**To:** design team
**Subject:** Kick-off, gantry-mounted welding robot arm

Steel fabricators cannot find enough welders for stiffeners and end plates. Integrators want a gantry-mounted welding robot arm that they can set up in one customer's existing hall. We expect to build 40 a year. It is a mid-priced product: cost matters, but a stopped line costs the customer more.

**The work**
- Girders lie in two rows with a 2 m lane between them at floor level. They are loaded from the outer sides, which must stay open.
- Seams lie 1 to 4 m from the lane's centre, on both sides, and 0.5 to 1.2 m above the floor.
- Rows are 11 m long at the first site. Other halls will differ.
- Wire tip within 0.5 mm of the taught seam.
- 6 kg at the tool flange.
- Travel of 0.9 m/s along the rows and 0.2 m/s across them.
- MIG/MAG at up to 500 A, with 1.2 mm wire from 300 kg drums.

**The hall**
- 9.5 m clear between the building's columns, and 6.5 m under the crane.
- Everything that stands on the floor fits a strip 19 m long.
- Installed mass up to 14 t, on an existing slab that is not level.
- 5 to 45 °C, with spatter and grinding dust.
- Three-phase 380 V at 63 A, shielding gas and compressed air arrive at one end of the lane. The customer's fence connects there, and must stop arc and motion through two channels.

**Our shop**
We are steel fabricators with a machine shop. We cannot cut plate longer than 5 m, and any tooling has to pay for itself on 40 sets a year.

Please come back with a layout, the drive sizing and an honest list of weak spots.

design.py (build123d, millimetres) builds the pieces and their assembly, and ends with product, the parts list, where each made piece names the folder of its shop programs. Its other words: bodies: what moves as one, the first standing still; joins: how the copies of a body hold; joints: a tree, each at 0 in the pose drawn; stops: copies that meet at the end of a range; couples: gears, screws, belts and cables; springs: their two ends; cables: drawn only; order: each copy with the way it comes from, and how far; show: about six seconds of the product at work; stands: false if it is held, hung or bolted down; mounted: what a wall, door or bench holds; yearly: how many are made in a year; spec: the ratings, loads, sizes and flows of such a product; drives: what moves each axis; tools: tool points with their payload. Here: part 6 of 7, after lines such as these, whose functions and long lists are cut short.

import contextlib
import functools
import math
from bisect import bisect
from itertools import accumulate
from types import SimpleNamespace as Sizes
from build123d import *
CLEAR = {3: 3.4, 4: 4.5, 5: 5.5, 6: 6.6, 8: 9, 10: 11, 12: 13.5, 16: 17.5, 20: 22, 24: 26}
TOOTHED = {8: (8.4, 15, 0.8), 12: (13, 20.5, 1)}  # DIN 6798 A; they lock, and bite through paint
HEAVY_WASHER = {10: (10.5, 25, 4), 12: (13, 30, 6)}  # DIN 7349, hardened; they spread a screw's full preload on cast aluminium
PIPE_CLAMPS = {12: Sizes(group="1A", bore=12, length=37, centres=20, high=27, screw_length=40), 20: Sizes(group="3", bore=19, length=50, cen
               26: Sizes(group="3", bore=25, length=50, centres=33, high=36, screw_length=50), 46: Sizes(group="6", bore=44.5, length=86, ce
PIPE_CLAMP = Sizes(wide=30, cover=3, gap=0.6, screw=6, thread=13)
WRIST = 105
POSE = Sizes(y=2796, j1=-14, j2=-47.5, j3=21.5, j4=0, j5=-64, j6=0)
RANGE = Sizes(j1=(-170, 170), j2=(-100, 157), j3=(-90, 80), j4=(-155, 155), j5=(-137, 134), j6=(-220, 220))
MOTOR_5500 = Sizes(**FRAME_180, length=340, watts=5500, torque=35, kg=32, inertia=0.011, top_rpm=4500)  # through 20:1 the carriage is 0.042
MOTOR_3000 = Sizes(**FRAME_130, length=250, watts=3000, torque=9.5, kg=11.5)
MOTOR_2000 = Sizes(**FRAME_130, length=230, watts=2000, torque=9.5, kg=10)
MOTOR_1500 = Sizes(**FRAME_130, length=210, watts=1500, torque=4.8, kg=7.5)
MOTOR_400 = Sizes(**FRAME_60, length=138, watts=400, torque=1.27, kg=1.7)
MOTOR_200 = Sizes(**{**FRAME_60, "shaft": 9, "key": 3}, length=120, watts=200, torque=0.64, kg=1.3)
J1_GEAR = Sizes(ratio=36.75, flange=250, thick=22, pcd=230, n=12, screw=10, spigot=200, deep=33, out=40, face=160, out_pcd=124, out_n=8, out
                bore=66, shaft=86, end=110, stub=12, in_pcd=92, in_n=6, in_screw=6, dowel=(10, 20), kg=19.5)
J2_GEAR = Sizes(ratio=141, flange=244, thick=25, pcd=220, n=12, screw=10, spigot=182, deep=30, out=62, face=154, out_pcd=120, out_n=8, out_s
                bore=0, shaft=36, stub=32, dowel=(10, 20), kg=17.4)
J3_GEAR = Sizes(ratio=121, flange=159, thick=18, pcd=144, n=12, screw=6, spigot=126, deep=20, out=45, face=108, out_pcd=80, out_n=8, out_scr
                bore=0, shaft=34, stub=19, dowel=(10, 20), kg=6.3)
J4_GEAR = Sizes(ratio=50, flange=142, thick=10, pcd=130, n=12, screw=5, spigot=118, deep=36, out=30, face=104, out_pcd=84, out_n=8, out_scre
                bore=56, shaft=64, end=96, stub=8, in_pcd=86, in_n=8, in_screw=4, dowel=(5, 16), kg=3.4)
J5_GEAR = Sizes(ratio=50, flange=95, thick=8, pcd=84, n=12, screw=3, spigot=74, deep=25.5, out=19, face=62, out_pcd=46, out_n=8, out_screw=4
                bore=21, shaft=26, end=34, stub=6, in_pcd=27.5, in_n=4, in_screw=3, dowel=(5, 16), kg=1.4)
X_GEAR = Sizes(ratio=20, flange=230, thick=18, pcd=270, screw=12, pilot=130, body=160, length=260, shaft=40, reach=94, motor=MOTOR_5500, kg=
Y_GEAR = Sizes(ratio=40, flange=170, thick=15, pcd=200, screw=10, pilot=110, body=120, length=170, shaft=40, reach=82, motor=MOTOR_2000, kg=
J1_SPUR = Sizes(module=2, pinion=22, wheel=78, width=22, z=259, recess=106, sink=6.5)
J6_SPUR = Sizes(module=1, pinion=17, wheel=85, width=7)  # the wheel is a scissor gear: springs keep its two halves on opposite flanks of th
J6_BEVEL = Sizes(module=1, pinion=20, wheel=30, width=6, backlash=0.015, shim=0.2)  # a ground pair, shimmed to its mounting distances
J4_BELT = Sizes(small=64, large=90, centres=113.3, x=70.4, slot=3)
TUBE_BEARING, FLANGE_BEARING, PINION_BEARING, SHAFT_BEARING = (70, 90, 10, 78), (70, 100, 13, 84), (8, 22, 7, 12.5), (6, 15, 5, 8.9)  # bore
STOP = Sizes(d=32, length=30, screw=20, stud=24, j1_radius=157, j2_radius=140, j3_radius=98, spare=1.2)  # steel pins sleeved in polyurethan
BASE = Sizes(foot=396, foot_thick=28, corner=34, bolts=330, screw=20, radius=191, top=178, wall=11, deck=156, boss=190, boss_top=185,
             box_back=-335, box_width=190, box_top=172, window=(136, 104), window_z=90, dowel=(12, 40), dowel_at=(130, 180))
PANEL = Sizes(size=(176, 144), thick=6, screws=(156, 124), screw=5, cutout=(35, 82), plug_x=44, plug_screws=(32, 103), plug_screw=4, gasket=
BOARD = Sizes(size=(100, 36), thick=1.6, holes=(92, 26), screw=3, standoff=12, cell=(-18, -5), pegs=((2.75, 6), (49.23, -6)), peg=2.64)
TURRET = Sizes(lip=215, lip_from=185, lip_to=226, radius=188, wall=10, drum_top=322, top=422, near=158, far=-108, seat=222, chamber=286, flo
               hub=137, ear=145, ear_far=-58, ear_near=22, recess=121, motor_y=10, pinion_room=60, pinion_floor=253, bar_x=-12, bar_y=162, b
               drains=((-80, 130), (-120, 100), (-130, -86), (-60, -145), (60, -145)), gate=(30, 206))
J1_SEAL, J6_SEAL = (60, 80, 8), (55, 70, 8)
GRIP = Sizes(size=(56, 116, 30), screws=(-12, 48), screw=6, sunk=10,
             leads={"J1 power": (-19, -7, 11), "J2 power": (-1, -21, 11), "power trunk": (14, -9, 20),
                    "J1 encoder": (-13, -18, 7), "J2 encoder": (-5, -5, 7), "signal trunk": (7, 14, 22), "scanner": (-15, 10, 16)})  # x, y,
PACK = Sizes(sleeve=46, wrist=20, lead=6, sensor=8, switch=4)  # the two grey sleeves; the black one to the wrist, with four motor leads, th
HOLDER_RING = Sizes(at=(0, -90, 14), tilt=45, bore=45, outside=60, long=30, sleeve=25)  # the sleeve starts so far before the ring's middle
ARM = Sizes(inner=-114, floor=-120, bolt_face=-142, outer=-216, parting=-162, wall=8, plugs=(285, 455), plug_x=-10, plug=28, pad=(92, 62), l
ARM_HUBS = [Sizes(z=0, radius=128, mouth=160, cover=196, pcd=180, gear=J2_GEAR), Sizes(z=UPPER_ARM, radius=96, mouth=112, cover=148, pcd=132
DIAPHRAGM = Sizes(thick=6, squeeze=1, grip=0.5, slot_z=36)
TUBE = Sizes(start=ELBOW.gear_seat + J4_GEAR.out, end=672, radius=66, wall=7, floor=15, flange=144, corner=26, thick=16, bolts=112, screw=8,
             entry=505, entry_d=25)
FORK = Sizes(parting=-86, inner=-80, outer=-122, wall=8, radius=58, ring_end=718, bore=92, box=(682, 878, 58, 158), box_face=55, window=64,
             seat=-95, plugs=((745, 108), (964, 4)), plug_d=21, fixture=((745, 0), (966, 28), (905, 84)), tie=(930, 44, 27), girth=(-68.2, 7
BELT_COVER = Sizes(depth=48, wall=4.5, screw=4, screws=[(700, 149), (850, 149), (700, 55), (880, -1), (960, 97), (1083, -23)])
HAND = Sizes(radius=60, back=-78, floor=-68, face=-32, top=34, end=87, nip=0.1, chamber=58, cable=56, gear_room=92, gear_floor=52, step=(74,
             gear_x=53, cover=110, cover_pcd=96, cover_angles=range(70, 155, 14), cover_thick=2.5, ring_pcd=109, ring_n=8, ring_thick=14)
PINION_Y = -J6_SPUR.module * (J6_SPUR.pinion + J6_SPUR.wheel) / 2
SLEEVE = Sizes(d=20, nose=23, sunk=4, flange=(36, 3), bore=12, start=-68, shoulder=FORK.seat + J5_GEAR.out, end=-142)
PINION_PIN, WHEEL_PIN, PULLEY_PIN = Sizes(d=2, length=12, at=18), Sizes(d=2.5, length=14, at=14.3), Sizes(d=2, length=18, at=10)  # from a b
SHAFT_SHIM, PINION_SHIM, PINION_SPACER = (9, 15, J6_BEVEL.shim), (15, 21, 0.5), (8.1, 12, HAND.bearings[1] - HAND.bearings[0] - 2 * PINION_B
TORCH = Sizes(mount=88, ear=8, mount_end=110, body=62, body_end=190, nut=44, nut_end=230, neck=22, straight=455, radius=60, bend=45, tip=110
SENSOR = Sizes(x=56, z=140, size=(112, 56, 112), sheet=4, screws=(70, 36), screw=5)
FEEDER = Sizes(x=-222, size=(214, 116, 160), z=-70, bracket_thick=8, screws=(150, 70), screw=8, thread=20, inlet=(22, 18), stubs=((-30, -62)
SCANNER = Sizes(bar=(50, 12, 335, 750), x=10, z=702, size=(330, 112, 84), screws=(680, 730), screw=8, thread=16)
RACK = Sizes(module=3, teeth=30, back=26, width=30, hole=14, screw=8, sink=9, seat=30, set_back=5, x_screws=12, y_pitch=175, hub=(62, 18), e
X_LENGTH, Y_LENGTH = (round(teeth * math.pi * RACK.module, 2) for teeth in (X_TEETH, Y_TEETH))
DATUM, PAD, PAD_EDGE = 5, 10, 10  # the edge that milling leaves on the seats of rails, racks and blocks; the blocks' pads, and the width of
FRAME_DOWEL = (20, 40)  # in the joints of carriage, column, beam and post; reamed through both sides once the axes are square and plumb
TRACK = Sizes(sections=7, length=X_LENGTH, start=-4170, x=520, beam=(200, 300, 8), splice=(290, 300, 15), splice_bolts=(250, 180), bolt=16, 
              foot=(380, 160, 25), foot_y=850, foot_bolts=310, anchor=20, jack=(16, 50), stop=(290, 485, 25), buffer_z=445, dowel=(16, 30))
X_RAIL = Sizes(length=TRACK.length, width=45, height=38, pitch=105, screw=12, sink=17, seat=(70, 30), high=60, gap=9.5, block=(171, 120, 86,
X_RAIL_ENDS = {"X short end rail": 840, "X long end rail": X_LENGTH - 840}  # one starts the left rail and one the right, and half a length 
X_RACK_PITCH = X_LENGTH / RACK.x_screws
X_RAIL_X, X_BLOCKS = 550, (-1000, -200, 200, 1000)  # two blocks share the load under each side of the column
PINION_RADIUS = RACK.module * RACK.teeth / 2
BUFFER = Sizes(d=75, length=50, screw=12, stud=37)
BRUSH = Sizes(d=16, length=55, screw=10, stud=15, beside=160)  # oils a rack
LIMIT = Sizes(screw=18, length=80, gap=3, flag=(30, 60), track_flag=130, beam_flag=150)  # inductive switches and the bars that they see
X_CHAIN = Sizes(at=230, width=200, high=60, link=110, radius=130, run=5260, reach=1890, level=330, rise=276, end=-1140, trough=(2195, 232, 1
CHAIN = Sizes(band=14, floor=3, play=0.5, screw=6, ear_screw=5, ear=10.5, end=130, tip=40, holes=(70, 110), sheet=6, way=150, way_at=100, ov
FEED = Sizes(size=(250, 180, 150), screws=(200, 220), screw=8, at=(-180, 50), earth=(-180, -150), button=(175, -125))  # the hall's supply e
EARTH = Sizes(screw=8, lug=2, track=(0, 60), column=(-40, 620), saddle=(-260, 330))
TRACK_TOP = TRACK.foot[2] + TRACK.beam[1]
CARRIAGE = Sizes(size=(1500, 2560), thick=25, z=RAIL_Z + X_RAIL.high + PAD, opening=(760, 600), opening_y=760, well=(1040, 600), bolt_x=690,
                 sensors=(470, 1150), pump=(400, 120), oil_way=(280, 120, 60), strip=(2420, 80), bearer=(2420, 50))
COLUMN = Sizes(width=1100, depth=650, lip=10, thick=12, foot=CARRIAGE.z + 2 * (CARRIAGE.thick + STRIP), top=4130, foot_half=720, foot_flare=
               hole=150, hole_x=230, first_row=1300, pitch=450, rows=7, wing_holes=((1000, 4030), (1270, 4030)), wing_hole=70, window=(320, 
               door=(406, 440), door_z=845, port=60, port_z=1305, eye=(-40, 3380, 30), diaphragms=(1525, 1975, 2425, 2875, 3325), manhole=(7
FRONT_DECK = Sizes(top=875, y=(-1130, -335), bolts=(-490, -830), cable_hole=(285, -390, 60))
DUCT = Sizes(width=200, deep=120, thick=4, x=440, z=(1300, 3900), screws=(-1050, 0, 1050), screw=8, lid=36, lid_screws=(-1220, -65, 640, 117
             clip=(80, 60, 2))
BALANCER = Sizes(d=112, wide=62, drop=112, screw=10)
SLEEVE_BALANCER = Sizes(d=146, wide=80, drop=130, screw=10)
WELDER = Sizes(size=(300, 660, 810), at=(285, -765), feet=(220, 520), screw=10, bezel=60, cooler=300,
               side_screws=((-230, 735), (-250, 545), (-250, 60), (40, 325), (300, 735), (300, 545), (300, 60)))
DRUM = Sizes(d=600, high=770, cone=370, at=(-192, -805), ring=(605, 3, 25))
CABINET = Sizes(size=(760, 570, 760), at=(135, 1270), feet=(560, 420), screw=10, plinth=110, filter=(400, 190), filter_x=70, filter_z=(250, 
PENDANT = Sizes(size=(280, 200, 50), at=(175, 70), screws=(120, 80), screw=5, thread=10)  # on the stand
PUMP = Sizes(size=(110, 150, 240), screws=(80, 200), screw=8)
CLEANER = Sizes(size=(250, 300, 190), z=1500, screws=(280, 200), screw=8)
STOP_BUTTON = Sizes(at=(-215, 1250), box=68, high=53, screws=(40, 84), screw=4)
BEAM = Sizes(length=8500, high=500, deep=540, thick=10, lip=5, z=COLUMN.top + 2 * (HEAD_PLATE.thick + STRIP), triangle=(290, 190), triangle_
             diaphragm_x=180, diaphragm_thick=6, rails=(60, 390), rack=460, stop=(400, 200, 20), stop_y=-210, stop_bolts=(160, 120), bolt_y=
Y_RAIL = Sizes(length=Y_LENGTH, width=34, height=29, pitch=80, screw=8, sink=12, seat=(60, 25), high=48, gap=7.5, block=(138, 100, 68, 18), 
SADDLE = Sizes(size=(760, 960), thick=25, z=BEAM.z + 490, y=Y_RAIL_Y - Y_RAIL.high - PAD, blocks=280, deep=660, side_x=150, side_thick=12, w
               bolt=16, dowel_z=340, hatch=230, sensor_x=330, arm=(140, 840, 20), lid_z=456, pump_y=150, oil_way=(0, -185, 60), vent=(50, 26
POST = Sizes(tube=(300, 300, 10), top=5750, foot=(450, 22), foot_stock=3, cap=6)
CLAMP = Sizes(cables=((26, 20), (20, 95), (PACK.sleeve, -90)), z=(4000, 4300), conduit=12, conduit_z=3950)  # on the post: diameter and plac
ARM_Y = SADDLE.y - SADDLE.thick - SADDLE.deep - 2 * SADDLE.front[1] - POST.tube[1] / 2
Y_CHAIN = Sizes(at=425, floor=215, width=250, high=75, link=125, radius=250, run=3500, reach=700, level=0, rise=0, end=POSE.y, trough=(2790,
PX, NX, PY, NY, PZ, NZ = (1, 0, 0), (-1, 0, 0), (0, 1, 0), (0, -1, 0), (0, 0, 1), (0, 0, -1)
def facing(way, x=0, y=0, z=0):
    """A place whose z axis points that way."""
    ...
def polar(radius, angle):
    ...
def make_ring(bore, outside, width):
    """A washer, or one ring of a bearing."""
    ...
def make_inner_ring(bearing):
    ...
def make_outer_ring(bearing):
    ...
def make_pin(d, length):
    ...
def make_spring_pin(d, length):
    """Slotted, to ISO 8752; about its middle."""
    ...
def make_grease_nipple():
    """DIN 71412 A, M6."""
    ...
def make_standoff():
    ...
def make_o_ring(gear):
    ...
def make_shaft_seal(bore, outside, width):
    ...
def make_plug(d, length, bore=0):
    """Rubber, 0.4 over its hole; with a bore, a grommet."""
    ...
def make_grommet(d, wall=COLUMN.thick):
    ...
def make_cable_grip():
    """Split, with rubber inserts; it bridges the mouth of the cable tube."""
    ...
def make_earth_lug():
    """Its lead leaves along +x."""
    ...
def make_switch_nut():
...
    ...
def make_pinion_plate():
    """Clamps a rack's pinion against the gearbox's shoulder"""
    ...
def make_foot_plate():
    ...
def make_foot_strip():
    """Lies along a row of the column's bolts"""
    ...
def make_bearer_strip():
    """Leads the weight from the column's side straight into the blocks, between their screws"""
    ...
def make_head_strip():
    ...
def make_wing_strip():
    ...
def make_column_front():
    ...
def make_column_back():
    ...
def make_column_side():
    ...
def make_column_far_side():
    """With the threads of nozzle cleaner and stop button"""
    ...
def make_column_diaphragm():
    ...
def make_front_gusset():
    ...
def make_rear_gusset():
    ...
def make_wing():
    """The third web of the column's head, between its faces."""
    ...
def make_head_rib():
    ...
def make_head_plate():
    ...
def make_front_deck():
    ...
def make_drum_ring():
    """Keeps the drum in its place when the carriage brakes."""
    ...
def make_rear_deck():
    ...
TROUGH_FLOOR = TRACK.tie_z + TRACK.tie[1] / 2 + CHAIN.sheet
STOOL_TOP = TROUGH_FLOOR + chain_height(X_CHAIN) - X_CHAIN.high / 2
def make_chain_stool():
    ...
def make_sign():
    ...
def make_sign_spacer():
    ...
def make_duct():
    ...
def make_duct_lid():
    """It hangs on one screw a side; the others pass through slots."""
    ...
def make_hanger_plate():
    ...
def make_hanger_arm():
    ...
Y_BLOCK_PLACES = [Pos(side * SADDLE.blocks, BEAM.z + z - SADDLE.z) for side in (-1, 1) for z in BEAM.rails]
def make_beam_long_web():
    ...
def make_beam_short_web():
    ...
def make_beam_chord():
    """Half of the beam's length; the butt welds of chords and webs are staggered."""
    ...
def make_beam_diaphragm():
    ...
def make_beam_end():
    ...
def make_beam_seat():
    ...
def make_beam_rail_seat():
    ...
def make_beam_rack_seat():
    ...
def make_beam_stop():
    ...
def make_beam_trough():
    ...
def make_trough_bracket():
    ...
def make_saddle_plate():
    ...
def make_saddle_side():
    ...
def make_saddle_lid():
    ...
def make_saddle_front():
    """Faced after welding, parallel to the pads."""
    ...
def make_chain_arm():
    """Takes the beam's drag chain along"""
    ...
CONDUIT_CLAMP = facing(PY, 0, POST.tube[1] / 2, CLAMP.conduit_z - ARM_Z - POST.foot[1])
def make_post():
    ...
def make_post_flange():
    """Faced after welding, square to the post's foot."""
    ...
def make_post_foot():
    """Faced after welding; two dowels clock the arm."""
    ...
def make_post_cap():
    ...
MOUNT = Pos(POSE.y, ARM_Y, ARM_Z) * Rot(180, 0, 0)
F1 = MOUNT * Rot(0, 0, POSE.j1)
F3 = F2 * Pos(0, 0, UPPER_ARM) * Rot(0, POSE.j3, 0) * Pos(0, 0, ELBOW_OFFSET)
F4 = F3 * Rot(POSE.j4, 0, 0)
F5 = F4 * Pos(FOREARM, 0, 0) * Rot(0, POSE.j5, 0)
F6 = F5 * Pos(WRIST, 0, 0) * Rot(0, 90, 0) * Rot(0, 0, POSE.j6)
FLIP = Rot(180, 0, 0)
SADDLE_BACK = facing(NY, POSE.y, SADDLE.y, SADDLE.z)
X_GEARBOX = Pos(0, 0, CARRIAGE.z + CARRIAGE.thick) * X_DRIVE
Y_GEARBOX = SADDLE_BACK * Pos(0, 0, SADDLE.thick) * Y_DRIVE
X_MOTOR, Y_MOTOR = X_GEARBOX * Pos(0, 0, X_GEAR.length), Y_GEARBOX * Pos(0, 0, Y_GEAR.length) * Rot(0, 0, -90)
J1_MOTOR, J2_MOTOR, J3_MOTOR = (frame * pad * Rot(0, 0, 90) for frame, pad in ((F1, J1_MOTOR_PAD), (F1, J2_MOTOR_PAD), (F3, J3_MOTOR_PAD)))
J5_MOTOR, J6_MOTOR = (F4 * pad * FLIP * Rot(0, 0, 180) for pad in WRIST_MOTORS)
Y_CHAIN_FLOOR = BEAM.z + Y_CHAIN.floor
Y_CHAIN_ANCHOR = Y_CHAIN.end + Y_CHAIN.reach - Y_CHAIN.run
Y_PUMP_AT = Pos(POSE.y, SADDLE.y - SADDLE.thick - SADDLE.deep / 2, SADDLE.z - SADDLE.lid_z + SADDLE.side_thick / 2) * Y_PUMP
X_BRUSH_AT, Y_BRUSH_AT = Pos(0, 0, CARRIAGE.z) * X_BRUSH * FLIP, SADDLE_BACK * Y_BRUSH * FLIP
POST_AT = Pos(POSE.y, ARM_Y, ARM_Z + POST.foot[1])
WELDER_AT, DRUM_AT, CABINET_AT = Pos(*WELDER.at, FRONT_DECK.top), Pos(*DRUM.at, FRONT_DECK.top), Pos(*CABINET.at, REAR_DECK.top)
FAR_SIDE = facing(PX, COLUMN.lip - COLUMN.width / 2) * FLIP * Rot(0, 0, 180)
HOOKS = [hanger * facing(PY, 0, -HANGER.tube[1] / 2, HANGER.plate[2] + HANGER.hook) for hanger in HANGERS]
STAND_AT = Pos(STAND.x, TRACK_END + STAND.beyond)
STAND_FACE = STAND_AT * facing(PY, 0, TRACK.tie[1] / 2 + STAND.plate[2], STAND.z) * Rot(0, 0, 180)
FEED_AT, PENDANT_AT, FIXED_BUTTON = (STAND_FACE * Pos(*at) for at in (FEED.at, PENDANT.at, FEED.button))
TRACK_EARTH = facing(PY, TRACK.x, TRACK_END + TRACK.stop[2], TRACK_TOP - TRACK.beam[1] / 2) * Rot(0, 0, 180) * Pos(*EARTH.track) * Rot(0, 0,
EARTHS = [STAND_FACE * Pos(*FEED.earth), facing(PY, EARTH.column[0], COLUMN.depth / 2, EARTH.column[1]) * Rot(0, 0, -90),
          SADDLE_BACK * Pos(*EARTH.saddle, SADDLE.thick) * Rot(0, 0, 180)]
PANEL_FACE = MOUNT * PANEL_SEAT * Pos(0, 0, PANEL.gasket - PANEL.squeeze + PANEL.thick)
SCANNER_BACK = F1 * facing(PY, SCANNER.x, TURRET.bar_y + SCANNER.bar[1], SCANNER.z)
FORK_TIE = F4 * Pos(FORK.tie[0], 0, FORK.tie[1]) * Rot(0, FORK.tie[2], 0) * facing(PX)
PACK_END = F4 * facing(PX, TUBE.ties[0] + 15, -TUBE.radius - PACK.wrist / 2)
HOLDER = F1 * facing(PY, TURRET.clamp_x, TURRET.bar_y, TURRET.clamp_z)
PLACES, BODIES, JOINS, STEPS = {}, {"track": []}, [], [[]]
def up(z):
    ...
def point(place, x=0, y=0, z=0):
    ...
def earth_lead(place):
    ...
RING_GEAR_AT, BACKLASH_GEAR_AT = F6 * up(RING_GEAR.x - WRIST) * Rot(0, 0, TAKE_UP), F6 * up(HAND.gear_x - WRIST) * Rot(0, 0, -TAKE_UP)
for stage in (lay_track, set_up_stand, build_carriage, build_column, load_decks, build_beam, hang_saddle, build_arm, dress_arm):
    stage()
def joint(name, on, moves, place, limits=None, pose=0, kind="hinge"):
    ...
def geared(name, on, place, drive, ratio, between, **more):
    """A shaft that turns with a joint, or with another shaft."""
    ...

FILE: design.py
joint("J5", "forearm", "hand", F4 * J5_SEAT, RANGE.j5, POSE.j5)  # the bare wrist's range; with the torch mount on, the controller stops at -125, and at -95 where J6 turns the seam sensor toward the fork
joint("J6", "hand", "flange", F6 * up(HAND.end - WRIST), RANGE.j6, POSE.j6)
for name, on, g, place, sense, rack in (("X", "carriage", X_GEAR, X_GEARBOX, 1, 2), ("Y", "saddle", Y_GEAR, Y_GEARBOX, -1, 4)):
    geared(f"{name} pinion", on, place, name, sense * math.degrees(1 / PINION_RADIUS), [f"{name} pinion-1", f"{name} rack-{rack}"], unit=True)
    geared(f"{name} rotor", on, place * up(g.length), f"{name} pinion", g.ratio, [f"{name} gearbox input-1", f"{name} gearbox output-1"], unit=True)
for k, (name, on, g, place) in enumerate((("J1 input", "turret", J1_GEAR, F1 * J1_SEAT), ("J2 rotor", "turret", J2_GEAR, F1 * J2_SEAT), ("J3 rotor", "elbow", J3_GEAR, F3 * J3_SEAT * FLIP),
                                          ("J4 input", "elbow", J4_GEAR, F3 * J4_SEAT * FLIP), ("J5 input", "forearm", J5_GEAR, F4 * J5_SEAT * FLIP)), 1):
    geared(name, on, place, f"J{k}", (-1 if k < 4 else 1) * g.ratio, [f"J{k} reducer input-1", f"J{k} reducer output-1"], unit=True)
geared("J1 rotor", "turret", J1_MOTOR * FLIP, "J1 input", -J1_SPUR.wheel / J1_SPUR.pinion, ["J1 pinion-1", "J1 wheel-1"])
geared("J4 rotor", "elbow", F3 * J4_MOTOR_PAD * FLIP, "J4 input", 0, ["J4 motor pulley-1", "J4 pulley-1"], belt="J4 belt-1")
geared("J5 rotor", "forearm", J5_MOTOR * FLIP, "J5 input", 0, ["J5 motor pulley-1", "J5 pulley-1"], belt="J5 belt-1")
geared("J6 pinion", "hand", F5 * facing(PX, HAND.bearings[1], PINION_Y), "J6", -J6_SPUR.wheel / J6_SPUR.pinion, ["J6 pinion-1", "Ring gear-1"])
joint("J6 take-up", "flange", "backlash gear", BACKLASH_GEAR_AT * up(J6_SPUR.width / 2), (0, 2 * TAKE_UP))  # from one flank of the pinion to the other
geared("J6 shaft", "hand", F5 * facing(NY, y=SLEEVE.start), "J6 pinion", -J6_BEVEL.wheel / J6_BEVEL.pinion, ["Bevel pinion-1", "Bevel wheel-1"])
geared("J6 rotor", "forearm", J6_MOTOR * FLIP, "J6 shaft", 0, ["J6 motor pulley-1", "J6 pulley-1"], belt="J6 belt-1")


def drive(name, m, copy, rated, speed, overload=2.5, **more):
    """Rated: the motor's torque through its gearing, less the losses, and no more than the gearing bears; it falls off above 0.6 to 0.7 of the top speed."""
    return {"joint": name, "by": [f"Motor {m.watts} W-{copy}", f"Rotor {m.watts} W-{copy}"], "rated": rated, "peak": round(overload * rated), "speed": speed, "brake": True, **more}


# ======== Cables, hoses and conduits

WORLD, RUBBER, SLEEVING, BLUE, GREEN_YELLOW = Location(), "black rubber", "#8d8f88 plastic", "#1486d0 plastic", "#8fb824 plastic"


def on(part_of, frame, *points):
    return [(part_of, Vector(point(frame, *p)), None) for p in points]


def fixed(*points):
    return on("carriage", WORLD, *points)


def straight(spots):
    """A run that keeps its direction from end to end."""
    return [(part_of, p, (spots[-1][1] - spots[0][1]).normalized()) for part_of, p, _ in spots]


def clamped(part_of, clamp, d):
    """Through a pipe clamp, along its x."""
    return straight(on(part_of, clamp, *((side * (PIPE_CLAMP.wide / 2 + 5), 0, PIPE_CLAMPS[d].high / 2) for side in (-1, 1))))


def past_clamp(part_of, clamp, d, across, high):
    """Where a lead leaves the sleeve that ends behind a pipe clamp."""
    return leaving(part_of, clamp * facing(PX, PIPE_CLAMP.wide / 2 + 5, across, PIPE_CLAMPS[d].high / 2 + high))


def leaving(part_of, plug):
    return [(part_of, plug.position, Plane(plug).z_dir)]


def entering(part_of, plug):
    return [(part_of, plug.position, -Plane(plug).z_dir)]


def cable(d, finish, *stretches):
    """Through its points; where no direction is given, it heads between its neighbours."""
    spots = [spot for stretch in stretches for spot in stretch]
    legs = [(b[1] - a[1]).normalized() for a, b in zip(spots, spots[1:])]
    ways = [(a + b).normalized() if way is None else way for (_, _, way), a, b in zip(spots, legs[:1] + legs, legs + legs[-1:])]
    return {"d": d, "finish": finish, "through": [[part_of, [round(v, 1) for v in p], [round(v, 4) for v in way]] for (part_of, p, _), way in zip(spots, ways)]}


def track_cables():
    """From the stand down to the floor, under the ties, and up into the chain's fixed end"""
    x, y, floor, stand = X_CHAIN.at, X_CHAIN_ANCHOR + CHAIN.way_at, TROUGH_FLOOR, STAND_AT.position
    under_box = lambda dx, out=110: FEED_AT * facing(NY, dx, -FEED.size[1] / 2, out)
    yield cable(30, RUBBER, straight(on("track", FEED_AT, (-95, -FEED_AT.position.Z, 60), (-95, -FEED.size[1] / 2, 60))))  # out of the hall's floor duct
    lines = [(7, RUBBER, under_box(95), -59), (10, RUBBER, under_box(70), -49),  # network; fixed stop button and fence, in two channels
             (22, RUBBER, under_box(40), -30), (16, RUBBER, under_box(10), -8), (22, RUBBER, under_box(-20), 14),  # 4 x 10 mm2 for the power source, 4 x 4 for the controller, return
             (10, RUBBER, under_box(-45), 33), (10, BLUE, under_box(-65), 45),  # gas, air
             (10, RUBBER, PENDANT_AT * facing(NY, -90, -PENDANT.size[1] / 2, PENDANT.size[2] / 2), 57)]
    for d, finish, plug, dx in lines:
        yield cable(d, finish, leaving("track", plug), on("track", WORLD, (plug.position.X, stand.Y + 220, 350), (stand.X + 290 + dx, stand.Y + 130, d)),
                    straight(on("track", WORLD, (x + dx, TRACK_END + 150, d / 2), (x + dx, y + 140, d / 2))), [("track", Vector(x + dx, y + 10, floor - 30), Vector(0, -0.4, 0.9).normalized())],
                    entering("track", facing(PY, x + dx, X_CHAIN_ANCHOR, floor + X_CHAIN.high / 2)))
    yield cable(7, RUBBER, leaving("track", FIXED_BUTTON * facing(NX, -STOP_BUTTON.box / 2, 0, 26)), on("track", STAND_FACE, (0, -90, 26)), entering("track", under_box(95, 26)))
    yield cable(7, GREEN_YELLOW, leaving("track", under_box(70, 20)), entering("track", earth_lead(EARTHS[0])))
    yield cable(7, GREEN_YELLOW, leaving("track", under_box(-95, 120)), on("track", WORLD, (stand.X + 370, stand.Y + 160, 300), (stand.X + 380, stand.Y, 4), (TRACK.x, TRACK_END + 150, 4)),
                entering("track", earth_lead(TRACK_EARTH)))


def oil_lines():
    """From each pump through its plate, and clipped along the plate's back to the blocks and to the rack's brush"""
    c, s, top = CARRIAGE, SADDLE, CARRIAGE.z + CARRIAGE.thick
    inlet = lambda brush: brush * facing(PX, BRUSH.d / 2, 0, 8)
    ends = [facing((0, way, 0), x, y + way * X_RAIL.block[0] / 2, c.z - PAD - 12) for x, y, _ in (block.position for block in X_BLOCK_PLACES) for way in [1 if y in X_BLOCKS[::2] else -1]]
    for k, end in enumerate([*ends, inlet(X_BRUSH_AT)]):
        (x, y, z), (dx, dy) = (end * up(110)).position, polar(17, 40 * k)
        yield cable(4, "white plastic", leaving("carriage", facing(NX, c.pump[0] - PUMP.size[0] / 2, c.pump[1] + dy, top + 70 - dx)),
                    straight(fixed(*((c.oil_way[0] + dx, c.oil_way[1] + dy, level) for level in (top + 10, c.z + 2)))),
                    fixed((c.oil_way[0] + dx + math.copysign(20, x), c.oil_way[1] + dy + math.copysign(20, y), z - 6), (x - math.copysign(70, x), y, z)), entering("carriage", end))
    ends = [SADDLE_BACK * facing(NX if x > 0 else PX, x - math.copysign(Y_RAIL.block[0] / 2, x), z, -PAD - 10) for x, z, _ in (block.position for block in Y_BLOCK_PLACES)]
    for k, end in enumerate([*ends, inlet(Y_BRUSH_AT * Rot(0, 0, 180))]):
        (x, z, _), (dx, dz) = (SADDLE_BACK.inverse() * end * up(70)).position, polar(14, 72 * k)
        way = [(s.oil_way[0] + dx, s.oil_way[1] + dz, level) for level in (s.thick + 10, 8)]
        yield cable(4, "white plastic", leaving("saddle", Y_PUMP_AT * facing(NX, -PUMP.size[0] / 2, dx, 200 + dz)), straight(on("saddle", SADDLE_BACK, *way)),
                    on("saddle", SADDLE_BACK, (dx + math.copysign(25, x), way[0][1] + math.copysign(25, z - way[0][1]), -5), (x, z - math.copysign(25, z - way[0][1]), -5)), entering("saddle", end))

def gantry_cables():
    glands, (x, z), face = [leaving("carriage", CABINET_AT * gland) for gland in CABINET_GLANDS], COLUMN.cable_hole, COLUMN.depth / 2
    through = lambda y, dx, dz=0: straight(fixed((x + dx, y + 30, z + dz), (x + dx, y - 30, z + dz)))
    down = lambda k, dx, dz=0: glands[k] + fixed((x + dx, 810 + dz, 985), (x + dx, 660, 740 + dz)) + through(face, dx, dz)
    lane = lambda dx: Y_CHAIN.at + 0.85 * dx
    duct = lambda dx: (straight(fixed((DUCT.x + dx, face + 60, DUCT.z[0]), (DUCT.x + dx, face + 60, BEAM.z - 30))) + straight(fixed((DUCT.x + dx - 110, lane(dx), BEAM.z + 62), (Y_CHAIN_ANCHOR - 10, lane(dx), BEAM.z + 62)))
                       + leaving("carriage", Pos(Y_CHAIN_ANCHOR - 105, lane(dx), BEAM.z + 157)) + entering("carriage", facing(NX, Y_CHAIN_ANCHOR, lane(dx), Y_CHAIN_FLOOR + Y_CHAIN.high / 2)))
    chain = lambda dx: entering("carriage", facing(PY, X_CHAIN.at + dx, X_CHAIN.end + CHAIN.tip + X_CHAIN.high / 2 - 3, STOOL_TOP + X_CHAIN.high / 2))
    welder_back = lambda dx, high: leaving("carriage", WELDER_AT * facing(PY, dx, WELDER.size[1] / 2, high))
    under_deck = lambda dx: straight(fixed(*((FRONT_DECK.cable_hole[0] + dx, FRONT_DECK.cable_hole[1], FRONT_DECK.top + dz) for dz in (35, -25))))
    back_through = lambda y, dx, dz: straight(through(y, dx, dz)[::-1])
    yield cable(16, RUBBER, down(0, -42, -20), through(-face, -42, -20), chain(-50))  # the controller's mains
    yield cable(10, RUBBER, down(0, -22, -26), through(-face, -22, -26), chain(-35))  # fixed stop button and fence
    yield cable(7, RUBBER, down(0, -55, -2), through(-face, -55, -2), chain(-64))  # network
    yield cable(10, RUBBER, leaving("carriage", CABINET_AT * facing(PX, CABINET.size[0] / 2 + 30, 170, 170)), fixed((580, 1400, 1060), (545, 1220, 1000), (500, 950, 998), (290, 870, 1010)),
                down(5, 45, -28)[1:], through(-face, 45, -28), chain(74))  # pendant
    yield cable(22, RUBBER, welder_back(0, 110), under_deck(0), fixed((260, -600, 700)), chain(0))  # the power source's
    yield cable(10, RUBBER, welder_back(40, 130), under_deck(19), fixed((290, -600, 700)), chain(24))  # gas
    yield cable(8, RUBBER, down(2, 0, -6), through(-face, 0, -6), fixed((200, -430, 690)), straight(under_deck(-18)[::-1]), entering("carriage", WELDER_AT * facing(PY, -40, WELDER.size[1] / 2, 130)))  # arc on, current and wire speed
    yield cable(7, GREEN_YELLOW, down(1, -52, 22)[:3], fixed((EARTH.column[0], 430, 740)), entering("carriage", earth_lead(EARTHS[1])))
    yield cable(10, BLUE, leaving("carriage", facing(PY, X_CHAIN.at - 76, chain(0)[0][1].Y, chain(0)[0][1].Z)), back_through(-face, 18, -40), back_through(face, 18, -40),
                fixed((x + 18, 680, 700), (x + 18, 765, 985), (260, 700, 1110), (490, 480, 1130)), duct(56))  # air for the arm
    yield cable(8, BLUE, leaving("carriage", facing(PY, X_CHAIN.at - 22, chain(0)[0][1].Y, chain(0)[0][1].Z)), back_through(-face, -5, -50), fixed((-120, -190, 640), (-420, -170, 920), (-570, -140, 1000)),
                entering("carriage", FAR_SIDE * Pos(60, CLEANER.z, 60) * facing(NY, y=-CLEANER.size[1] / 2)))  # and for the nozzle cleaner
    yield cable(22, RUBBER, leaving("carriage", WELDER_AT * WELDER_SOCKETS[0] * up(22)), fixed((180, -1215, 1120), (120, -1190, 800), (110, -1030, 740), (200, -960, 700)), chain(50))  # return
    yield cable(30, RUBBER, welder_back(-55, 425), straight(fixed((COLUMN.hole_x, -face, ROWS[0]), (COLUMN.hole_x, face, ROWS[0]))), fixed((290, 500, 1190), (380, 430, 1150)), duct(-52))  # welding current, gas and water
    yield cable(26, RUBBER, glands[5], fixed((380, 580, 1060)), duct(-16))  # the arm's motors
    yield cable(20, RUBBER, glands[5], fixed((340, 800, 1030), (420, 570, 1060)), duct(12))  # their encoders and brakes, scanner, seam sensor and collision switch
    yield cable(16, RUBBER, glands[4], fixed((300, 860, 1020), (460, 560, 1060)), duct(35))  # Y motor, switches, lubricator
    for k, (plug, d) in enumerate(zip(motor_plugs(MOTOR_5500), (16, 9))):
        yield cable(d, RUBBER, down(1 + k, 22 * k - 15, 20), fixed((20, 100, z + 100), (-90, 10, 870 + 80 * k)), entering("carriage", X_MOTOR * plug))
    yield cable(5, RUBBER, down(3, 30), fixed((230, 150, 640), (300, 90, 790)), entering("carriage", up(CARRIAGE.z + CARRIAGE.thick) * Pos(*CARRIAGE.pump) * Pos(0, -30, PUMP.size[2] + 16)))
    top = up(TRACK_TOP + LIMIT.flag[1] + LIMIT.gap + LIMIT.length)
    yield cable(5, RUBBER, down(3, 40), through(-face, 40), fixed((400, -800, 570), (460, -1090, 570)), entering("carriage", top * X_SWITCHES[0]))
    yield cable(5, RUBBER, down(3, 50)[:2], fixed((400, 1050, 620)), entering("carriage", top * X_SWITCHES[1]))
    for at, y in ((Pos(*STOP_BUTTON.at, 26) * facing(NY, y=-STOP_BUTTON.box / 2), 60), (Pos(0, CLEANER.z, 60) * facing(NY, y=-CLEANER.size[1] / 2), -60)):
        yield cable(7, RUBBER, down(3, -25, -40), fixed((-120, -150, 620), (-420, y / 8 - 140, 930), (-565, y / 3 - 100, 1010)), entering("carriage", FAR_SIDE * at))


def saddle_cables():
    side, top = POSE.y - POST.tube[0] / 2, Y_CHAIN_FLOOR + chain_height(Y_CHAIN)
    saddle = lambda *points: on("saddle", WORLD, *points)
    over = lambda dy: (leaving("saddle", facing(NX, POSE.y - CHAIN.tip - Y_CHAIN.high / 2 + 3, Y_CHAIN.at + dy, top))
                       + saddle((POSE.y - 420 - dy, Y_CHAIN.at - 300, top), (POSE.y - 490 - dy, -480, top - 30)))
    post = lambda d, dy: (saddle((side - 220, ARM_Y + 280 + dy, top - 170), (side - 130, ARM_Y + 20 + dy, CLAMP.z[1] + 260))
                          + straight(saddle(*((side - PIPE_CLAMPS[d].high / 2, ARM_Y + dy, z) for z in (CLAMP.z[1] + 50, CLAMP.z[0] - 50)))))
    for (d, dy), lane, plug in zip(CLAMP.cables, (-20, 10), PLUGS):  # power, signals
        yield cable(d, RUBBER, over(lane), post(d, dy), saddle((side - 230, (PANEL_FACE * plug).position.Y, 3400)), entering("saddle", PANEL_FACE * plug * HOOD_GLAND))
    for k, (plug, d) in enumerate(zip(motor_plugs(MOTOR_2000), (14, 9))):
        yield cable(d, RUBBER, over(32 + 16 * k), saddle((POSE.y - 330, -670 - 60 * k, 4640), (POSE.y - 140, -690 - 60 * k, 4490)), entering("saddle", Y_MOTOR * plug))
    for k, switch in enumerate(PLACES["Limit switch"][2:]):
        yield cable(5, RUBBER, over(62 + 8 * k), saddle((POSE.y - 340, -560, 4560), *[(POSE.y - 160, -640, 4400), (POSE.y + 160, -640, 4400)] * k), entering("saddle", switch * up(LIMIT.length)))
    yield cable(5, RUBBER, over(78), saddle((POSE.y - 330, -600, 4620), (POSE.y - 150, -560, 4560)), entering("saddle", Y_PUMP_AT * Pos(0, -30, PUMP.size[2] + 16)))
    yield cable(7, GREEN_YELLOW, over(90)[:2], saddle((POSE.y - 480, -300, top + 30), (POSE.y - 430, -400, top + 58)), entering("saddle", earth_lead(EARTHS[2])))
    # the grey sleeve with welding current, gas, air, water and the feeder's leads; its balancer lets the bight out as the arm reaches
    clamp, feeder, crest = F3 * HOSE_CLAMPS[1], F3 * Pos(FEEDER.x, 0), point(HOOKS[1], z=-720)
    bight = saddle((2510, -1215, 3800), (2400, -1110, 3960), (2430, -1130, 4170), crest, (2500, -1440, 4170), (2480, -1450, 3850))
    yield cable(2.5, "steel", saddle(point(HOOKS[1], z=-SLEEVE_BALANCER.drop - SLEEVE_BALANCER.d / 2 - 16), crest))
    yield cable(PACK.sleeve, SLEEVING, over(-70), post(*CLAMP.cables[2]), bight, saddle((2440, -1385, 3350), (2363, -1390, 3025), (2326, -1390, 2827)),
                on("elbow", F3, (-354, 37, -622), (-258, 19, -420), (-213, 21, -359)), clamped("elbow", clamp, PACK.sleeve))
    yield cable(26, RUBBER, past_clamp("elbow", clamp, PACK.sleeve, 0, 6), on("elbow", F3, (-78, 21, -185)), entering("elbow", feeder * FEEDER_TERMINAL))
    yield cable(8, RUBBER, past_clamp("elbow", clamp, PACK.sleeve, 9, -10), on("elbow", F3, (-79, 3, -181), (-47, 11, -133), (-15, -3, -95), (-22, -22, -70)), entering("elbow", feeder * FEEDER_SOCKET))


def wire_conduit():
    """From the drum under the balancer, up behind the feeder and across the back of the post, and round the elbow into the inlet on the wire's line.
    The bight that hangs in the column is drawn out as the saddle runs to the beam's end."""
    face, loop, x = -COLUMN.depth / 2, point(HOOKS[0], z=-290), DRUM.at[0]
    bight = fixed((-250, face, 2170), (-300, -130, 2020), (-330, -90, 1500), (-180, -90, 1330), (-30, -90, 1500), (-120, -130, 2050), (-190, face, 2215))
    bend = [("elbow", Vector(1815, -1450, 2000), Vector(0.35, 0, 1).normalized())]
    yield cable(CLAMP.conduit, BLUE, leaving("carriage", DRUM_AT * up(DRUM.high + DRUM.cone + 24)), fixed((x, -660, 2170)), bight,
                fixed((-100, -430, 2330), (-100, -436, 2620), (-50, -440, 3030), loop, (72, -445, 3027), (160, -460, 2652), (363, -520, 2267), (696, -650, 1958)),
                fixed((1190, -900, 1803)), on("saddle", WORLD, (1476, -1000, 1866), (1667, -1000, 1986), (1797, -1000, 2215), (1934, -1000, 2576), (2130, -1000, 3200), (2430, -1040, 3800)),
                clamped("saddle", POST_AT * CONDUIT_CLAMP, CLAMP.conduit),
                on("saddle", WORLD, (2960, -1020, 3760), (3026, -985, 3140), (2957, -960, 2828)), on("upper arm", WORLD, (2874, -940, 2534), (2690, -960, 2209)),
                on("elbow", WORLD, (2470, -1060, 1888), (2330, -1190, 1752), (2170, -1280, 1692), (1975, -1360, 1722), (1822, -1420, 1850)), bend)
    yield cable(CLAMP.conduit, "steel", bend, entering("elbow", F3 * facing(NX, FEEDER.x - FEEDER.size[0] / 2 - FEEDER.inlet[1])))
    yield cable(2.5, "steel", fixed(point(HOOKS[0], z=-BALANCER.drop - BALANCER.d / 2 - 16), loop))


def turret_cables():
    """From the base's two sockets up the cable tube and through the grip: to J1, J2 and the scanner, and in two trunks into the harness's sleeve."""
    turret = lambda *points: on("turret", F1, *points)

    def lead(name, *rest):
        x, y, d = GRIP.leads[name]
        return cable(d, RUBBER, leaving("saddle", PANEL_FACE * PLUGS["power" not in name] * Pos(y / 3, 1.5 * x, -12) * FLIP), on("saddle", MOUNT, (x - 90, 1.5 * y, 70 - 1.2 * x)),
                     straight(on("saddle", MOUNT, (x, y, BASE.deck - 8)) + turret((x, y, TURRET.floor))), [("turret", Vector(point(F1, x, y, TURRET.floor + GRIP.size[2] + 2)), Plane(F1).z_dir)], *rest)

    j1, j2 = ([entering("turret", place * plug) for plug in motor_plugs(MOTOR_3000)] for place in (J1_MOTOR, J2_MOTOR))
    sleeve = lambda x: leaving("turret", HOLDER * HOLDER_EYE * Pos(x, 0, -HOLDER_RING.sleeve))
    yield cable(4, RUBBER, leaving("saddle", PANEL_FACE * BOARD_AT * Pos(-36, 0) * FLIP * up(PANEL.thick + BOARD.standoff + BOARD.thick)), entering("saddle", PANEL_FACE * PLUGS[1] * Pos(0, -32, -12) * FLIP))
    yield lead("J1 power", turret((-29, -13, 420), (-32, 50, 505), (-81, 103, 570), (-116, 150, 550), (-111, 158, 497)), j1[0])
    yield lead("J1 encoder", turret((-22, -23, 420), (-24, 35, 511), (-46, 105, 556), (-82, 116, 546)), j1[1])
    yield lead("J2 power", turret((-14, -8, 400), (-6, 55, 462), (49, 130, 459), (95, 180, 388), (148, 178, 386)), j2[0])
    yield lead("J2 encoder", turret((-24, 2, 405), (-6, 70, 445), (44, 138, 439), (109, 221, 425), (151, 238, 424)), j2[1])
    yield lead("scanner", turret((-24, 28, 379), (-74, 79, 411), (-125, 118, 446), (-206, 182, 512), (-278, 216, 589), (-236, 211, 676)),
               entering("turret", SCANNER_BACK * facing(NX, 5 - SCANNER.size[0] / 2, -10, 42)))
    yield lead("power trunk", turret((-2, 7, 388), (-40, 49, 422), (-86, 121, 435)), sleeve(-11.5))  # the motors of J3 to J6
    yield lead("signal trunk", turret((-5, 32, 386), (-65, 124, 433)), sleeve(10.5))  # their encoders and brakes, the seam sensor and the collision switch


def elbow_cables():
    """Both trunks go on in a grey sleeve, from the turret's holder to the elbow's clamp, and part behind it. Its loop is drawn out as the arm stretches."""
    elbow, clamp = (lambda *points: on("elbow", F3, *points)), F3 * HOSE_CLAMPS[0]
    branch = lambda across, high: past_clamp("elbow", clamp, PACK.sleeve, across, high)
    yield cable(PACK.sleeve, SLEEVING, straight(on("turret", HOLDER * HOLDER_EYE, (0, 0, -HOLDER_RING.sleeve), (0, 0, HOLDER_RING.sleeve))), on("turret", F1, (-10, 435, 585), (85, 730, 715), (50, 750, 895)),
                elbow((270, 565, -420), (190, 325, -435), (140, 70, -380)), clamped("elbow", clamp, PACK.sleeve))
    power, encoder = (entering("elbow", J3_MOTOR * plug) for plug in motor_plugs(MOTOR_1500))
    yield cable(11, RUBBER, branch(-10, 13), elbow((-54, 44, -336), (-56, 82, -368), (-24, 107, -369)), power)
    yield cable(7, RUBBER, branch(5, 15), elbow((-49, 63, -317), (-38, 129, -327), (-13, 156, -323)), encoder)
    for k, plug in enumerate(motor_plugs(MOTOR_400)):
        way = [(-38, 30, -292), (-20, 66, -285), (53, 68, -270), (85, 58, -194), (130, 55, -140), (240, 67, -131), (256 + 7 * k, 82, 8 * k - 106)]
        yield cable(PACK.lead, RUBBER, branch(16, 7 * k - 7), elbow(*((x, y + 7 * k, z) for x, y, z in way)), entering("elbow", F3 * J4_MOTOR_PAD * plug))
    # the wrist's leads stay outside J4: from the clamp on the barrel, a loop that winds round the forearm as it turns leads to the first tie
    yield cable(PACK.wrist, RUBBER, branch(0, 0), elbow((-46, 32, -301), (-76, 78, -250), (-75, 60, -135), (-77, 72, -21), (-74, 53, 63), (-38, 19, 116), (27, -51, 115), (74, -95, 59)),
                clamped("elbow", F3 * BARREL_CLAMP, PACK.wrist), elbow((191, -99, 59), (225, -110, 150), (277, -134, 168), (328, -146, 114), (363, -91, 21)),
                straight(on("forearm", PACK_END, (0, 0, -25), (0, 0, 0))))


def wrist_cables():
    """The leads of J5 and J6 enter the forearm by a grommet, and run between its wall and the guard tube into the fork. Those of sensor and switch go on outside, under the ties."""
    forearm, wall = (lambda *points: on("forearm", F4, *points)), -TUBE.radius
    for k, (place, plug) in enumerate((place, plug) for place in (J6_MOTOR, J5_MOTOR) for plug in motor_plugs(MOTOR_200)):
        out, side, lane = PACK.lead * (k % 2 - 0.5), PACK.lead * (k // 2 - 0.5), PACK.lead * (k - 1.5)
        x, _, z = (F4.inverse() * place * plug).position
        yield cable(PACK.lead, RUBBER, leaving("forearm", PACK_END * Pos(-out, side + 3)), forearm((TUBE.entry - 22 + out, wall - 20 - out, side), (TUBE.entry + 1.2 * out, wall + 3, side), (TUBE.entry + 17 + 1.5 * out, wall + 26 - out, side + 3)),
                    forearm((600, 0.7 * lane - 30, 0.7 * lane + 27)), straight(forearm(*((TUBE.end + dx, lane, DIAPHRAGM.slot_z) for dx in (-12, 0)))),
                    forearm((691 + side, 2 + 0.7 * lane, 35 - side / 3), (702 + side, 6 + out, 45), (629 + side + x / 10, 13 + out, 72), (171 + 0.75 * x, 18 + out, z - 8)),
                    entering("forearm", place * plug))

    def tied(d, beside, out):
        """Along forearm and belt cover, and in a loop behind the wrist that J5 and J6 draw out"""
        return (leaving("forearm", PACK_END * Pos(beside, -6)) + forearm((TUBE.entry, wall - 2 - beside / 2, beside - 21))
                + straight(forearm(*((TUBE.ties[1] + dx, wall - d / 2, beside) for dx in (-20, 4)))) + forearm((646, -114, 26 + beside), (698, -189, 70 + beside))
                + straight(on("forearm", FORK_TIE, *((FORK.outer - BELT_COVER.depth - d / 2, beside, z) for z in (-20, 28))))
                + forearm((1005, -220, 25 + beside), (1010, 30 - out, 35 + beside), (1015, -out, 90 + beside), (1025, 55 - out, 130 + beside)) + on("flange", F6, (beside - 55, -190, 10)))

    yield cable(PACK.sensor, RUBBER, tied(PACK.sensor, 0, 330), on("flange", F6, (-72, -10, 60), (-30, 68, 88), (45, 68, 36), (100, 36, -10)),
                entering("flange", F6 * SENSOR_SEAT * facing(NX, -SENSOR.size[2] / 2 - 26, 0, 70)))
    yield cable(PACK.switch, RUBBER, tied(PACK.switch, -6, 370), on("flange", F6, (-20, -120, 45)), entering("flange", F6 * MOUNT_SOCKET))
    yield cable(6, BLUE, leaving("flange", F6 * facing(NX, -TORCH.mount / 2, 0, 90)), on("flange", F6, (-52, 40, 92), (-10, 62, 76), (50, 56, 36), (84, 20, 34)),
                entering("flange", F6 * SENSOR_SEAT * facing(NX, -SENSOR.size[2] / 2, 0, 36)))  # air for the sensor's windows
    # the torch's cable runs through J4, bows through the open wrist and enters J6
    yield cable(36, "#0f141c plastic", straight(on("elbow", F3, (FEEDER.x + FEEDER.size[0] / 2 + 128, 0, 0)) + on("forearm", F4, (700, 0, 0))), on("forearm", F4, (807, 0, -44), (897, 0, -82), (978, 0, -74)),
                straight(on("hand", F5, (0, 0, 0)) + on("flange", F6, (0, 0, TORCH.mount_end - 18))))


def copies(name, piece):
    return [place * piece for place in PLACES[name]]


if __name__ == "__main__":
    assembly = Compound(children=[
        *copies("Track beam", make_track_beam()),  # Track beam
        *copies("Track tie", make_track_tie()),  # Track tie
        *copies("Splice plate", make_splice_plate()),  # Splice plate
        *copies("Track foot", make_track_foot()),  # Track foot
        *copies("Track rail seat", make_track_rail_seat()),  # Track rail seat
        *copies("Track rack seat", make_track_rack_seat()),  # Track rack seat
        *copies("Track trough", make_track_trough()),  # Track trough
        *copies("Track end trough", make_track_end_trough()),  # Track end trough
        *copies("Track flag", make_track_flag()),  # Track flag
        *copies("Feed plate", make_feed_plate()),  # Feed plate
        *copies("Stand post", make_stand_post()),  # Stand post
        *copies("Splice dowel", make_spring_pin(*TRACK.dowel)),  # Splice dowel
        *copies("Glide bar", make_glide_bar()),  # Glide bar
        *copies("Grommet 150", make_grommet(150)),  # Grommet 150
        *copies("Feed box", make_feed_box()),  # Feed box
        *copies("Earth lug", make_earth_lug()),  # Earth lug
        *copies("Toothed washer 8", make_ring(*TOOTHED[8])),  # Toothed washer 8
        *copies("X rail", make_rail(X_RAIL, X_LENGTH)),  # X rail
        *copies("X short end rail", make_rail(X_RAIL, X_RAIL_ENDS["X short end rail"])),  # X short end rail
        *copies("X long end rail", make_rail(X_RAIL, X_RAIL_ENDS["X long end rail"])),  # X long end rail
        *copies("X rack", make_rack(X_LENGTH, X_RACK_PITCH)),  # X rack
        *copies("X end rack", make_rack(X_LENGTH / 2, X_RACK_PITCH)),  # X end rack
        *copies("X block", make_block(X_RAIL)),  # X block
        *copies("Track stop", make_track_stop()),  # Track stop
        *copies("Shock absorber", make_absorber()),  # Shock absorber
        *copies("Buffer", make_buffer(BUFFER)),  # Buffer
        *copies("Carriage plate", make_carriage_plate()),  # Carriage plate
        *copies("Carriage pad", make_carriage_pad()),  # Carriage pad
        *copies("Grommet 60", make_grommet(60)),  # Grommet 60
        *copies("X gearbox case", make_gearbox_case(X_GEAR)),  # X gearbox case
        *copies("X gearbox output", make_gearbox_output(X_GEAR)),  # X gearbox output
        *copies("X gearbox input", make_gearbox_input(X_GEAR)),  # X gearbox input
        *copies("X pinion", make_rack_pinion()),  # X pinion
        *copies("Pinion plate", make_pinion_plate()),  # Pinion plate
        *copies("Motor 5500 W", make_motor(MOTOR_5500)),  # Motor 5500 W
        *copies("Rotor 5500 W", make_rotor(MOTOR_5500)),  # Rotor 5500 W
        *copies("Limit switch", make_limit_switch()),  # Limit switch
        *copies("Switch nut", make_switch_nut()),  # Switch nut
        *copies("Lubricator", make_lubricator()),  # Lubricator
        *copies("Oil brush", make_buffer(BRUSH)),  # Oil brush
        *copies("Column back", make_column_back()),  # Column back
        *copies("Column side", make_column_side()),  # Column side
        *copies("Column far side", make_column_far_side()),  # Column far side
        *copies("Column diaphragm", make_column_diaphragm()),  # Column diaphragm
        *copies("Column front", make_column_front()),  # Column front
        *copies("Wing", make_wing()),  # Wing
        *copies("Foot plate", make_foot_plate()),  # Foot plate
        *copies("Head plate", make_head_plate()),  # Head plate
        *copies("Foot strip", make_foot_strip()),  # Foot strip
        *copies("Bearer strip", make_bearer_strip()),  # Bearer strip
        *copies("Head strip", make_head_strip()),  # Head strip
        *copies("Wing strip", make_wing_strip()),  # Wing strip
        *copies("Frame dowel", make_pin(*FRAME_DOWEL)),  # Frame dowel
        *copies("Rear gusset", make_rear_gusset()),  # Rear gusset
        *copies("Head rib", make_head_rib()),  # Head rib
        *copies("Front gusset", make_front_gusset()),  # Front gusset
        *copies("Chain stool", make_chain_stool()),  # Chain stool
        *copies("X chain lower run", make_lower_run(X_CHAIN)),  # X chain lower run
        *copies("X chain upper run", make_upper_run(X_CHAIN)),  # X chain upper run
        *copies("Nozzle cleaner", make_nozzle_cleaner()),  # Nozzle cleaner
        *copies("Stop button box", make_stop_box()),  # Stop button box
        *copies("Stop button head", make_stop_head()),  # Stop button head
        *copies("Sign", make_sign()),  # Sign
        *copies("Sign spacer", make_sign_spacer()),  # Sign spacer
        *copies("Hanger plate", make_hanger_plate()),  # Hanger plate
        *copies("Hanger arm", make_hanger_arm()),  # Hanger arm
        *copies("Balancer", make_balancer(BALANCER)),  # Balancer
        *copies("Duct", make_duct()),  # Duct
        *copies("Duct lid", make_duct_lid()),  # Duct lid
        *copies("Duct clip", make_duct_clip()),  # Duct clip
        *copies("Front deck", make_front_deck()),  # Front deck
        *copies("Drum ring", make_drum_ring()),  # Drum ring
        *copies("Power source case", make_welder_case()),  # Power source case
        *copies("Power source front", make_welder_front()),  # Power source front
        *copies("Power source panel", make_welder_panel()),  # Power source panel
        *copies("Power source handle", make_welder_handle()),  # Power source handle
        *copies("Toothed washer 12", make_ring(*TOOTHED[12])),  # Toothed washer 12
        *copies("Rear deck", make_rear_deck()),  # Rear deck
        *copies("Control cabinet", make_cabinet()),  # Control cabinet
        *copies("Cabinet filter", make_filter(*CABINET.filter)),  # Cabinet filter
        *copies("Cabinet vent", make_filter(140, 170)),  # Cabinet vent
        *copies("Pendant", make_pendant()),  # Pendant
        *copies("Wire drum", make_drum()),  # Wire drum
        *copies("Drum cone", make_drum_cone()),  # Drum cone
        *copies("Beam long web", make_beam_long_web()),  # Beam long web
        *copies("Beam short web", make_beam_short_web()),  # Beam short web
        *copies("Beam chord", make_beam_chord()),  # Beam chord
        *copies("Beam diaphragm", make_beam_diaphragm()),  # Beam diaphragm
        *copies("Beam end", make_beam_end()),  # Beam end
        *copies("Beam seat", make_beam_seat()),  # Beam seat
        *copies("Beam rail seat", make_beam_rail_seat()),  # Beam rail seat
        *copies("Beam rack seat", make_beam_rack_seat()),  # Beam rack seat
        *copies("Beam trough", make_beam_trough()),  # Beam trough
        *copies("Trough bracket", make_trough_bracket()),  # Trough bracket
        *copies("Beam flag", make_beam_flag()),  # Beam flag
        *copies("Y rail", make_rail(Y_RAIL, Y_LENGTH)),  # Y rail

        *copies("Y rack", make_rack(Y_RAIL.length, RACK.y_pitch)),  # Y rack
        *copies("Y block", make_block(Y_RAIL)),  # Y block
        *copies("Beam stop", make_beam_stop()),  # Beam stop
        *copies("Saddle plate", make_saddle_plate()),  # Saddle plate
        *copies("Saddle pad", make_saddle_pad()),  # Saddle pad
        *copies("Saddle side", make_saddle_side()),  # Saddle side
        *copies("Saddle lid", make_saddle_lid()),  # Saddle lid
        *copies("Saddle front", make_saddle_front()),  # Saddle front
        *copies("Chain arm", make_chain_arm()),  # Chain arm
        *copies("Y gearbox case", make_gearbox_case(Y_GEAR)),  # Y gearbox case
        *copies("Y gearbox output", make_gearbox_output(Y_GEAR)),  # Y gearbox output
        *copies("Y gearbox input", make_gearbox_input(Y_GEAR)),  # Y gearbox input
        *copies("Y pinion", make_rack_pinion()),  # Y pinion
        *copies("Motor 2000 W", make_motor(MOTOR_2000)),  # Motor 2000 W
        *copies("Rotor 2000 W", make_rotor(MOTOR_2000)),  # Rotor 2000 W
        *copies("Y chain lower run", make_lower_run(Y_CHAIN)),  # Y chain lower run
        *copies("Y chain upper run", make_upper_run(Y_CHAIN)),  # Y chain upper run
        *copies("Post", make_post()),  # Post
        *copies("Post foot", make_post_foot()),  # Post foot
        *copies("Post cap", make_post_cap()),  # Post cap
        *copies("Post flange", make_post_flange()),  # Post flange
        *copies("Base dowel", make_spring_pin(*BASE.dowel)),  # Base dowel
        *copies("Pipe clamp 12", make_pipe_clamp(12)),  # Pipe clamp 12
        *copies("Pipe clamp 20", make_pipe_clamp(20)),  # Pipe clamp 20
        *copies("Pipe clamp 26", make_pipe_clamp(26)),  # Pipe clamp 26
        *copies("Pipe clamp 46", make_pipe_clamp(46)),  # Pipe clamp 46
        *copies("Sleeve balancer", make_balancer(SLEEVE_BALANCER)),  # Sleeve balancer
        *copies("Base", make_base()),  # Base
        *copies("Stop pin", make_buffer(STOP)),  # Stop pin
        *copies("Rating plate", make_rating_plate()),  # Rating plate
        *copies("Panel gasket", make_panel_gasket()),  # Panel gasket
        *copies("Connector panel", make_connector_panel()),  # Connector panel
        *copies("Harness socket", make_harness_socket()),  # Harness socket
        *copies("Harness hood", make_harness_hood()),  # Harness hood
        *copies("Signal socket", make_harness_socket()),  # Signal socket
        *copies("Signal hood", make_harness_hood()),  # Signal hood
        *copies("Standoff", make_standoff()),  # Standoff
        *copies("Battery board", make_battery_board()),  # Battery board
        *copies("Turret", make_turret()),  # Turret
        *copies("Shaft seal", make_shaft_seal(*J1_SEAL)),  # Shaft seal
        *copies("J1 reducer case", make_reducer_case(J1_GEAR)),  # J1 reducer case
        *copies("J1 reducer output", make_reducer_output(J1_GEAR)),  # J1 reducer output
        *copies("J1 reducer input", make_reducer_input(J1_GEAR)),  # J1 reducer input
        *copies("J1 O-ring", make_o_ring(J1_GEAR)),  # J1 O-ring
        *copies("Reducer dowel", make_pin(*J2_GEAR.dowel)),  # Reducer dowel
        *copies("J1 wheel", make_j1_wheel()),  # J1 wheel
        *copies("Cable grip", make_cable_grip()),  # Cable grip
        *copies("Grease nipple", make_grease_nipple()),  # Grease nipple
        *copies("Motor 3000 W", make_motor(MOTOR_3000)),  # Motor 3000 W
        *copies("Rotor 3000 W", make_rotor(MOTOR_3000)),  # Rotor 3000 W
        *copies("J1 pinion", make_j1_pinion()),  # J1 pinion
        *copies("J2 reducer case", make_reducer_case(J2_GEAR)),  # J2 reducer case
        *copies("J2 reducer output", make_reducer_output(J2_GEAR)),  # J2 reducer output
        *copies("J2 reducer input", make_reducer_input(J2_GEAR)),  # J2 reducer input
        *copies("J2 O-ring", make_o_ring(J2_GEAR)),  # J2 O-ring
        *copies("Cable tube", make_cable_tube()),  # Cable tube
        *copies("Upper arm", make_upper_arm()),  # Upper arm
        *copies("Arm plug", make_plug(ARM.plug, 8)),  # Arm plug
        *copies("Heavy washer 12", make_ring(*HEAVY_WASHER[12])),  # Heavy washer 12
        *copies("Heavy washer 10", make_ring(*HEAVY_WASHER[10])),  # Heavy washer 10
        *copies("Shoulder cover", make_hub_cover(ARM_HUBS[0])),  # Shoulder cover
        *copies("Elbow housing", make_elbow_housing()),  # Elbow housing
        *copies("J3 reducer case", make_reducer_case(J3_GEAR)),  # J3 reducer case
        *copies("J3 reducer output", make_reducer_output(J3_GEAR)),  # J3 reducer output
        *copies("J3 reducer input", make_reducer_input(J3_GEAR)),  # J3 reducer input
        *copies("J3 O-ring", make_o_ring(J3_GEAR)),  # J3 O-ring
        *copies("Motor 1500 W", make_motor(MOTOR_1500)),  # Motor 1500 W
        *copies("Rotor 1500 W", make_rotor(MOTOR_1500)),  # Rotor 1500 W
        *copies("Motor 400 W", make_motor(MOTOR_400)),  # Motor 400 W
        *copies("Rotor 400 W", make_rotor(MOTOR_400)),  # Rotor 400 W
        *copies("J4 reducer case", make_reducer_case(J4_GEAR)),  # J4 reducer case
        *copies("J4 reducer output", make_reducer_output(J4_GEAR)),  # J4 reducer output
        *copies("J4 reducer input", make_reducer_input(J4_GEAR)),  # J4 reducer input
        *copies("Drive tube", make_drive_tube()),  # Drive tube
        *copies("Tube bearing inner ring", make_inner_ring(TUBE_BEARING)),  # Tube bearing inner ring
        *copies("Tube bearing outer ring", make_outer_ring(TUBE_BEARING)),  # Tube bearing outer ring
        *copies("J4 motor pulley", make_j4_motor_pulley()),  # J4 motor pulley
        *copies("J4 pulley", make_j4_pulley()),  # J4 pulley
        *copies("J4 belt", make_belt(J4_BELT)),  # J4 belt
        *copies("Shaft washer", make_ring(4.3, 15, 1.2)),  # Shaft washer
        *copies("Gear cover", make_gear_cover()),  # Gear cover
        *copies("Guard bush", make_guard_bush()),  # Guard bush
        *copies("Forearm", make_forearm()),  # Forearm
        *copies("Guard tube", make_guard_tube()),  # Guard tube
        *copies("Guard diaphragm", make_guard_diaphragm()),  # Guard diaphragm
        *copies("Grommet 25", make_grommet(TUBE.entry_d, TUBE.wall)),  # Grommet 25
        *copies("Edge ring", make_edge_ring()),  # Edge ring
        *copies("Fork", make_fork()),  # Fork
        *copies("Hole plug", make_plug(CLEAR[6], 5)),  # Hole plug
        *copies("J5 reducer case", make_reducer_case(J5_GEAR)),  # J5 reducer case
        *copies("J5 reducer output", make_reducer_output(J5_GEAR)),  # J5 reducer output
        *copies("J5 reducer input", make_reducer_input(J5_GEAR)),  # J5 reducer input
        *copies("Sleeve", make_sleeve()),  # Sleeve
        *copies("Shaft bearing inner ring", make_inner_ring(SHAFT_BEARING)),  # Shaft bearing inner ring
        *copies("Shaft bearing outer ring", make_outer_ring(SHAFT_BEARING)),  # Shaft bearing outer ring
        *copies("J6 shaft", make_j6_shaft()),  # J6 shaft
        *copies("Shaft shim", make_ring(*SHAFT_SHIM)),  # Shaft shim
        *copies("Bevel pinion", make_bevel_pinion()),  # Bevel pinion
        *copies("Bevel pinion pin", make_spring_pin(PINION_PIN.d, PINION_PIN.length)),  # Bevel pinion pin
        *copies("Wrist body", make_wrist_body()),  # Wrist body
        *copies("J6 pinion", make_j6_pinion()),  # J6 pinion
        *copies("Pinion shim", make_ring(*PINION_SHIM)),  # Pinion shim
        *copies("Pinion spacer", make_ring(*PINION_SPACER)),  # Pinion spacer
        *copies("Flange seal", make_shaft_seal(*J6_SEAL)),  # Flange seal
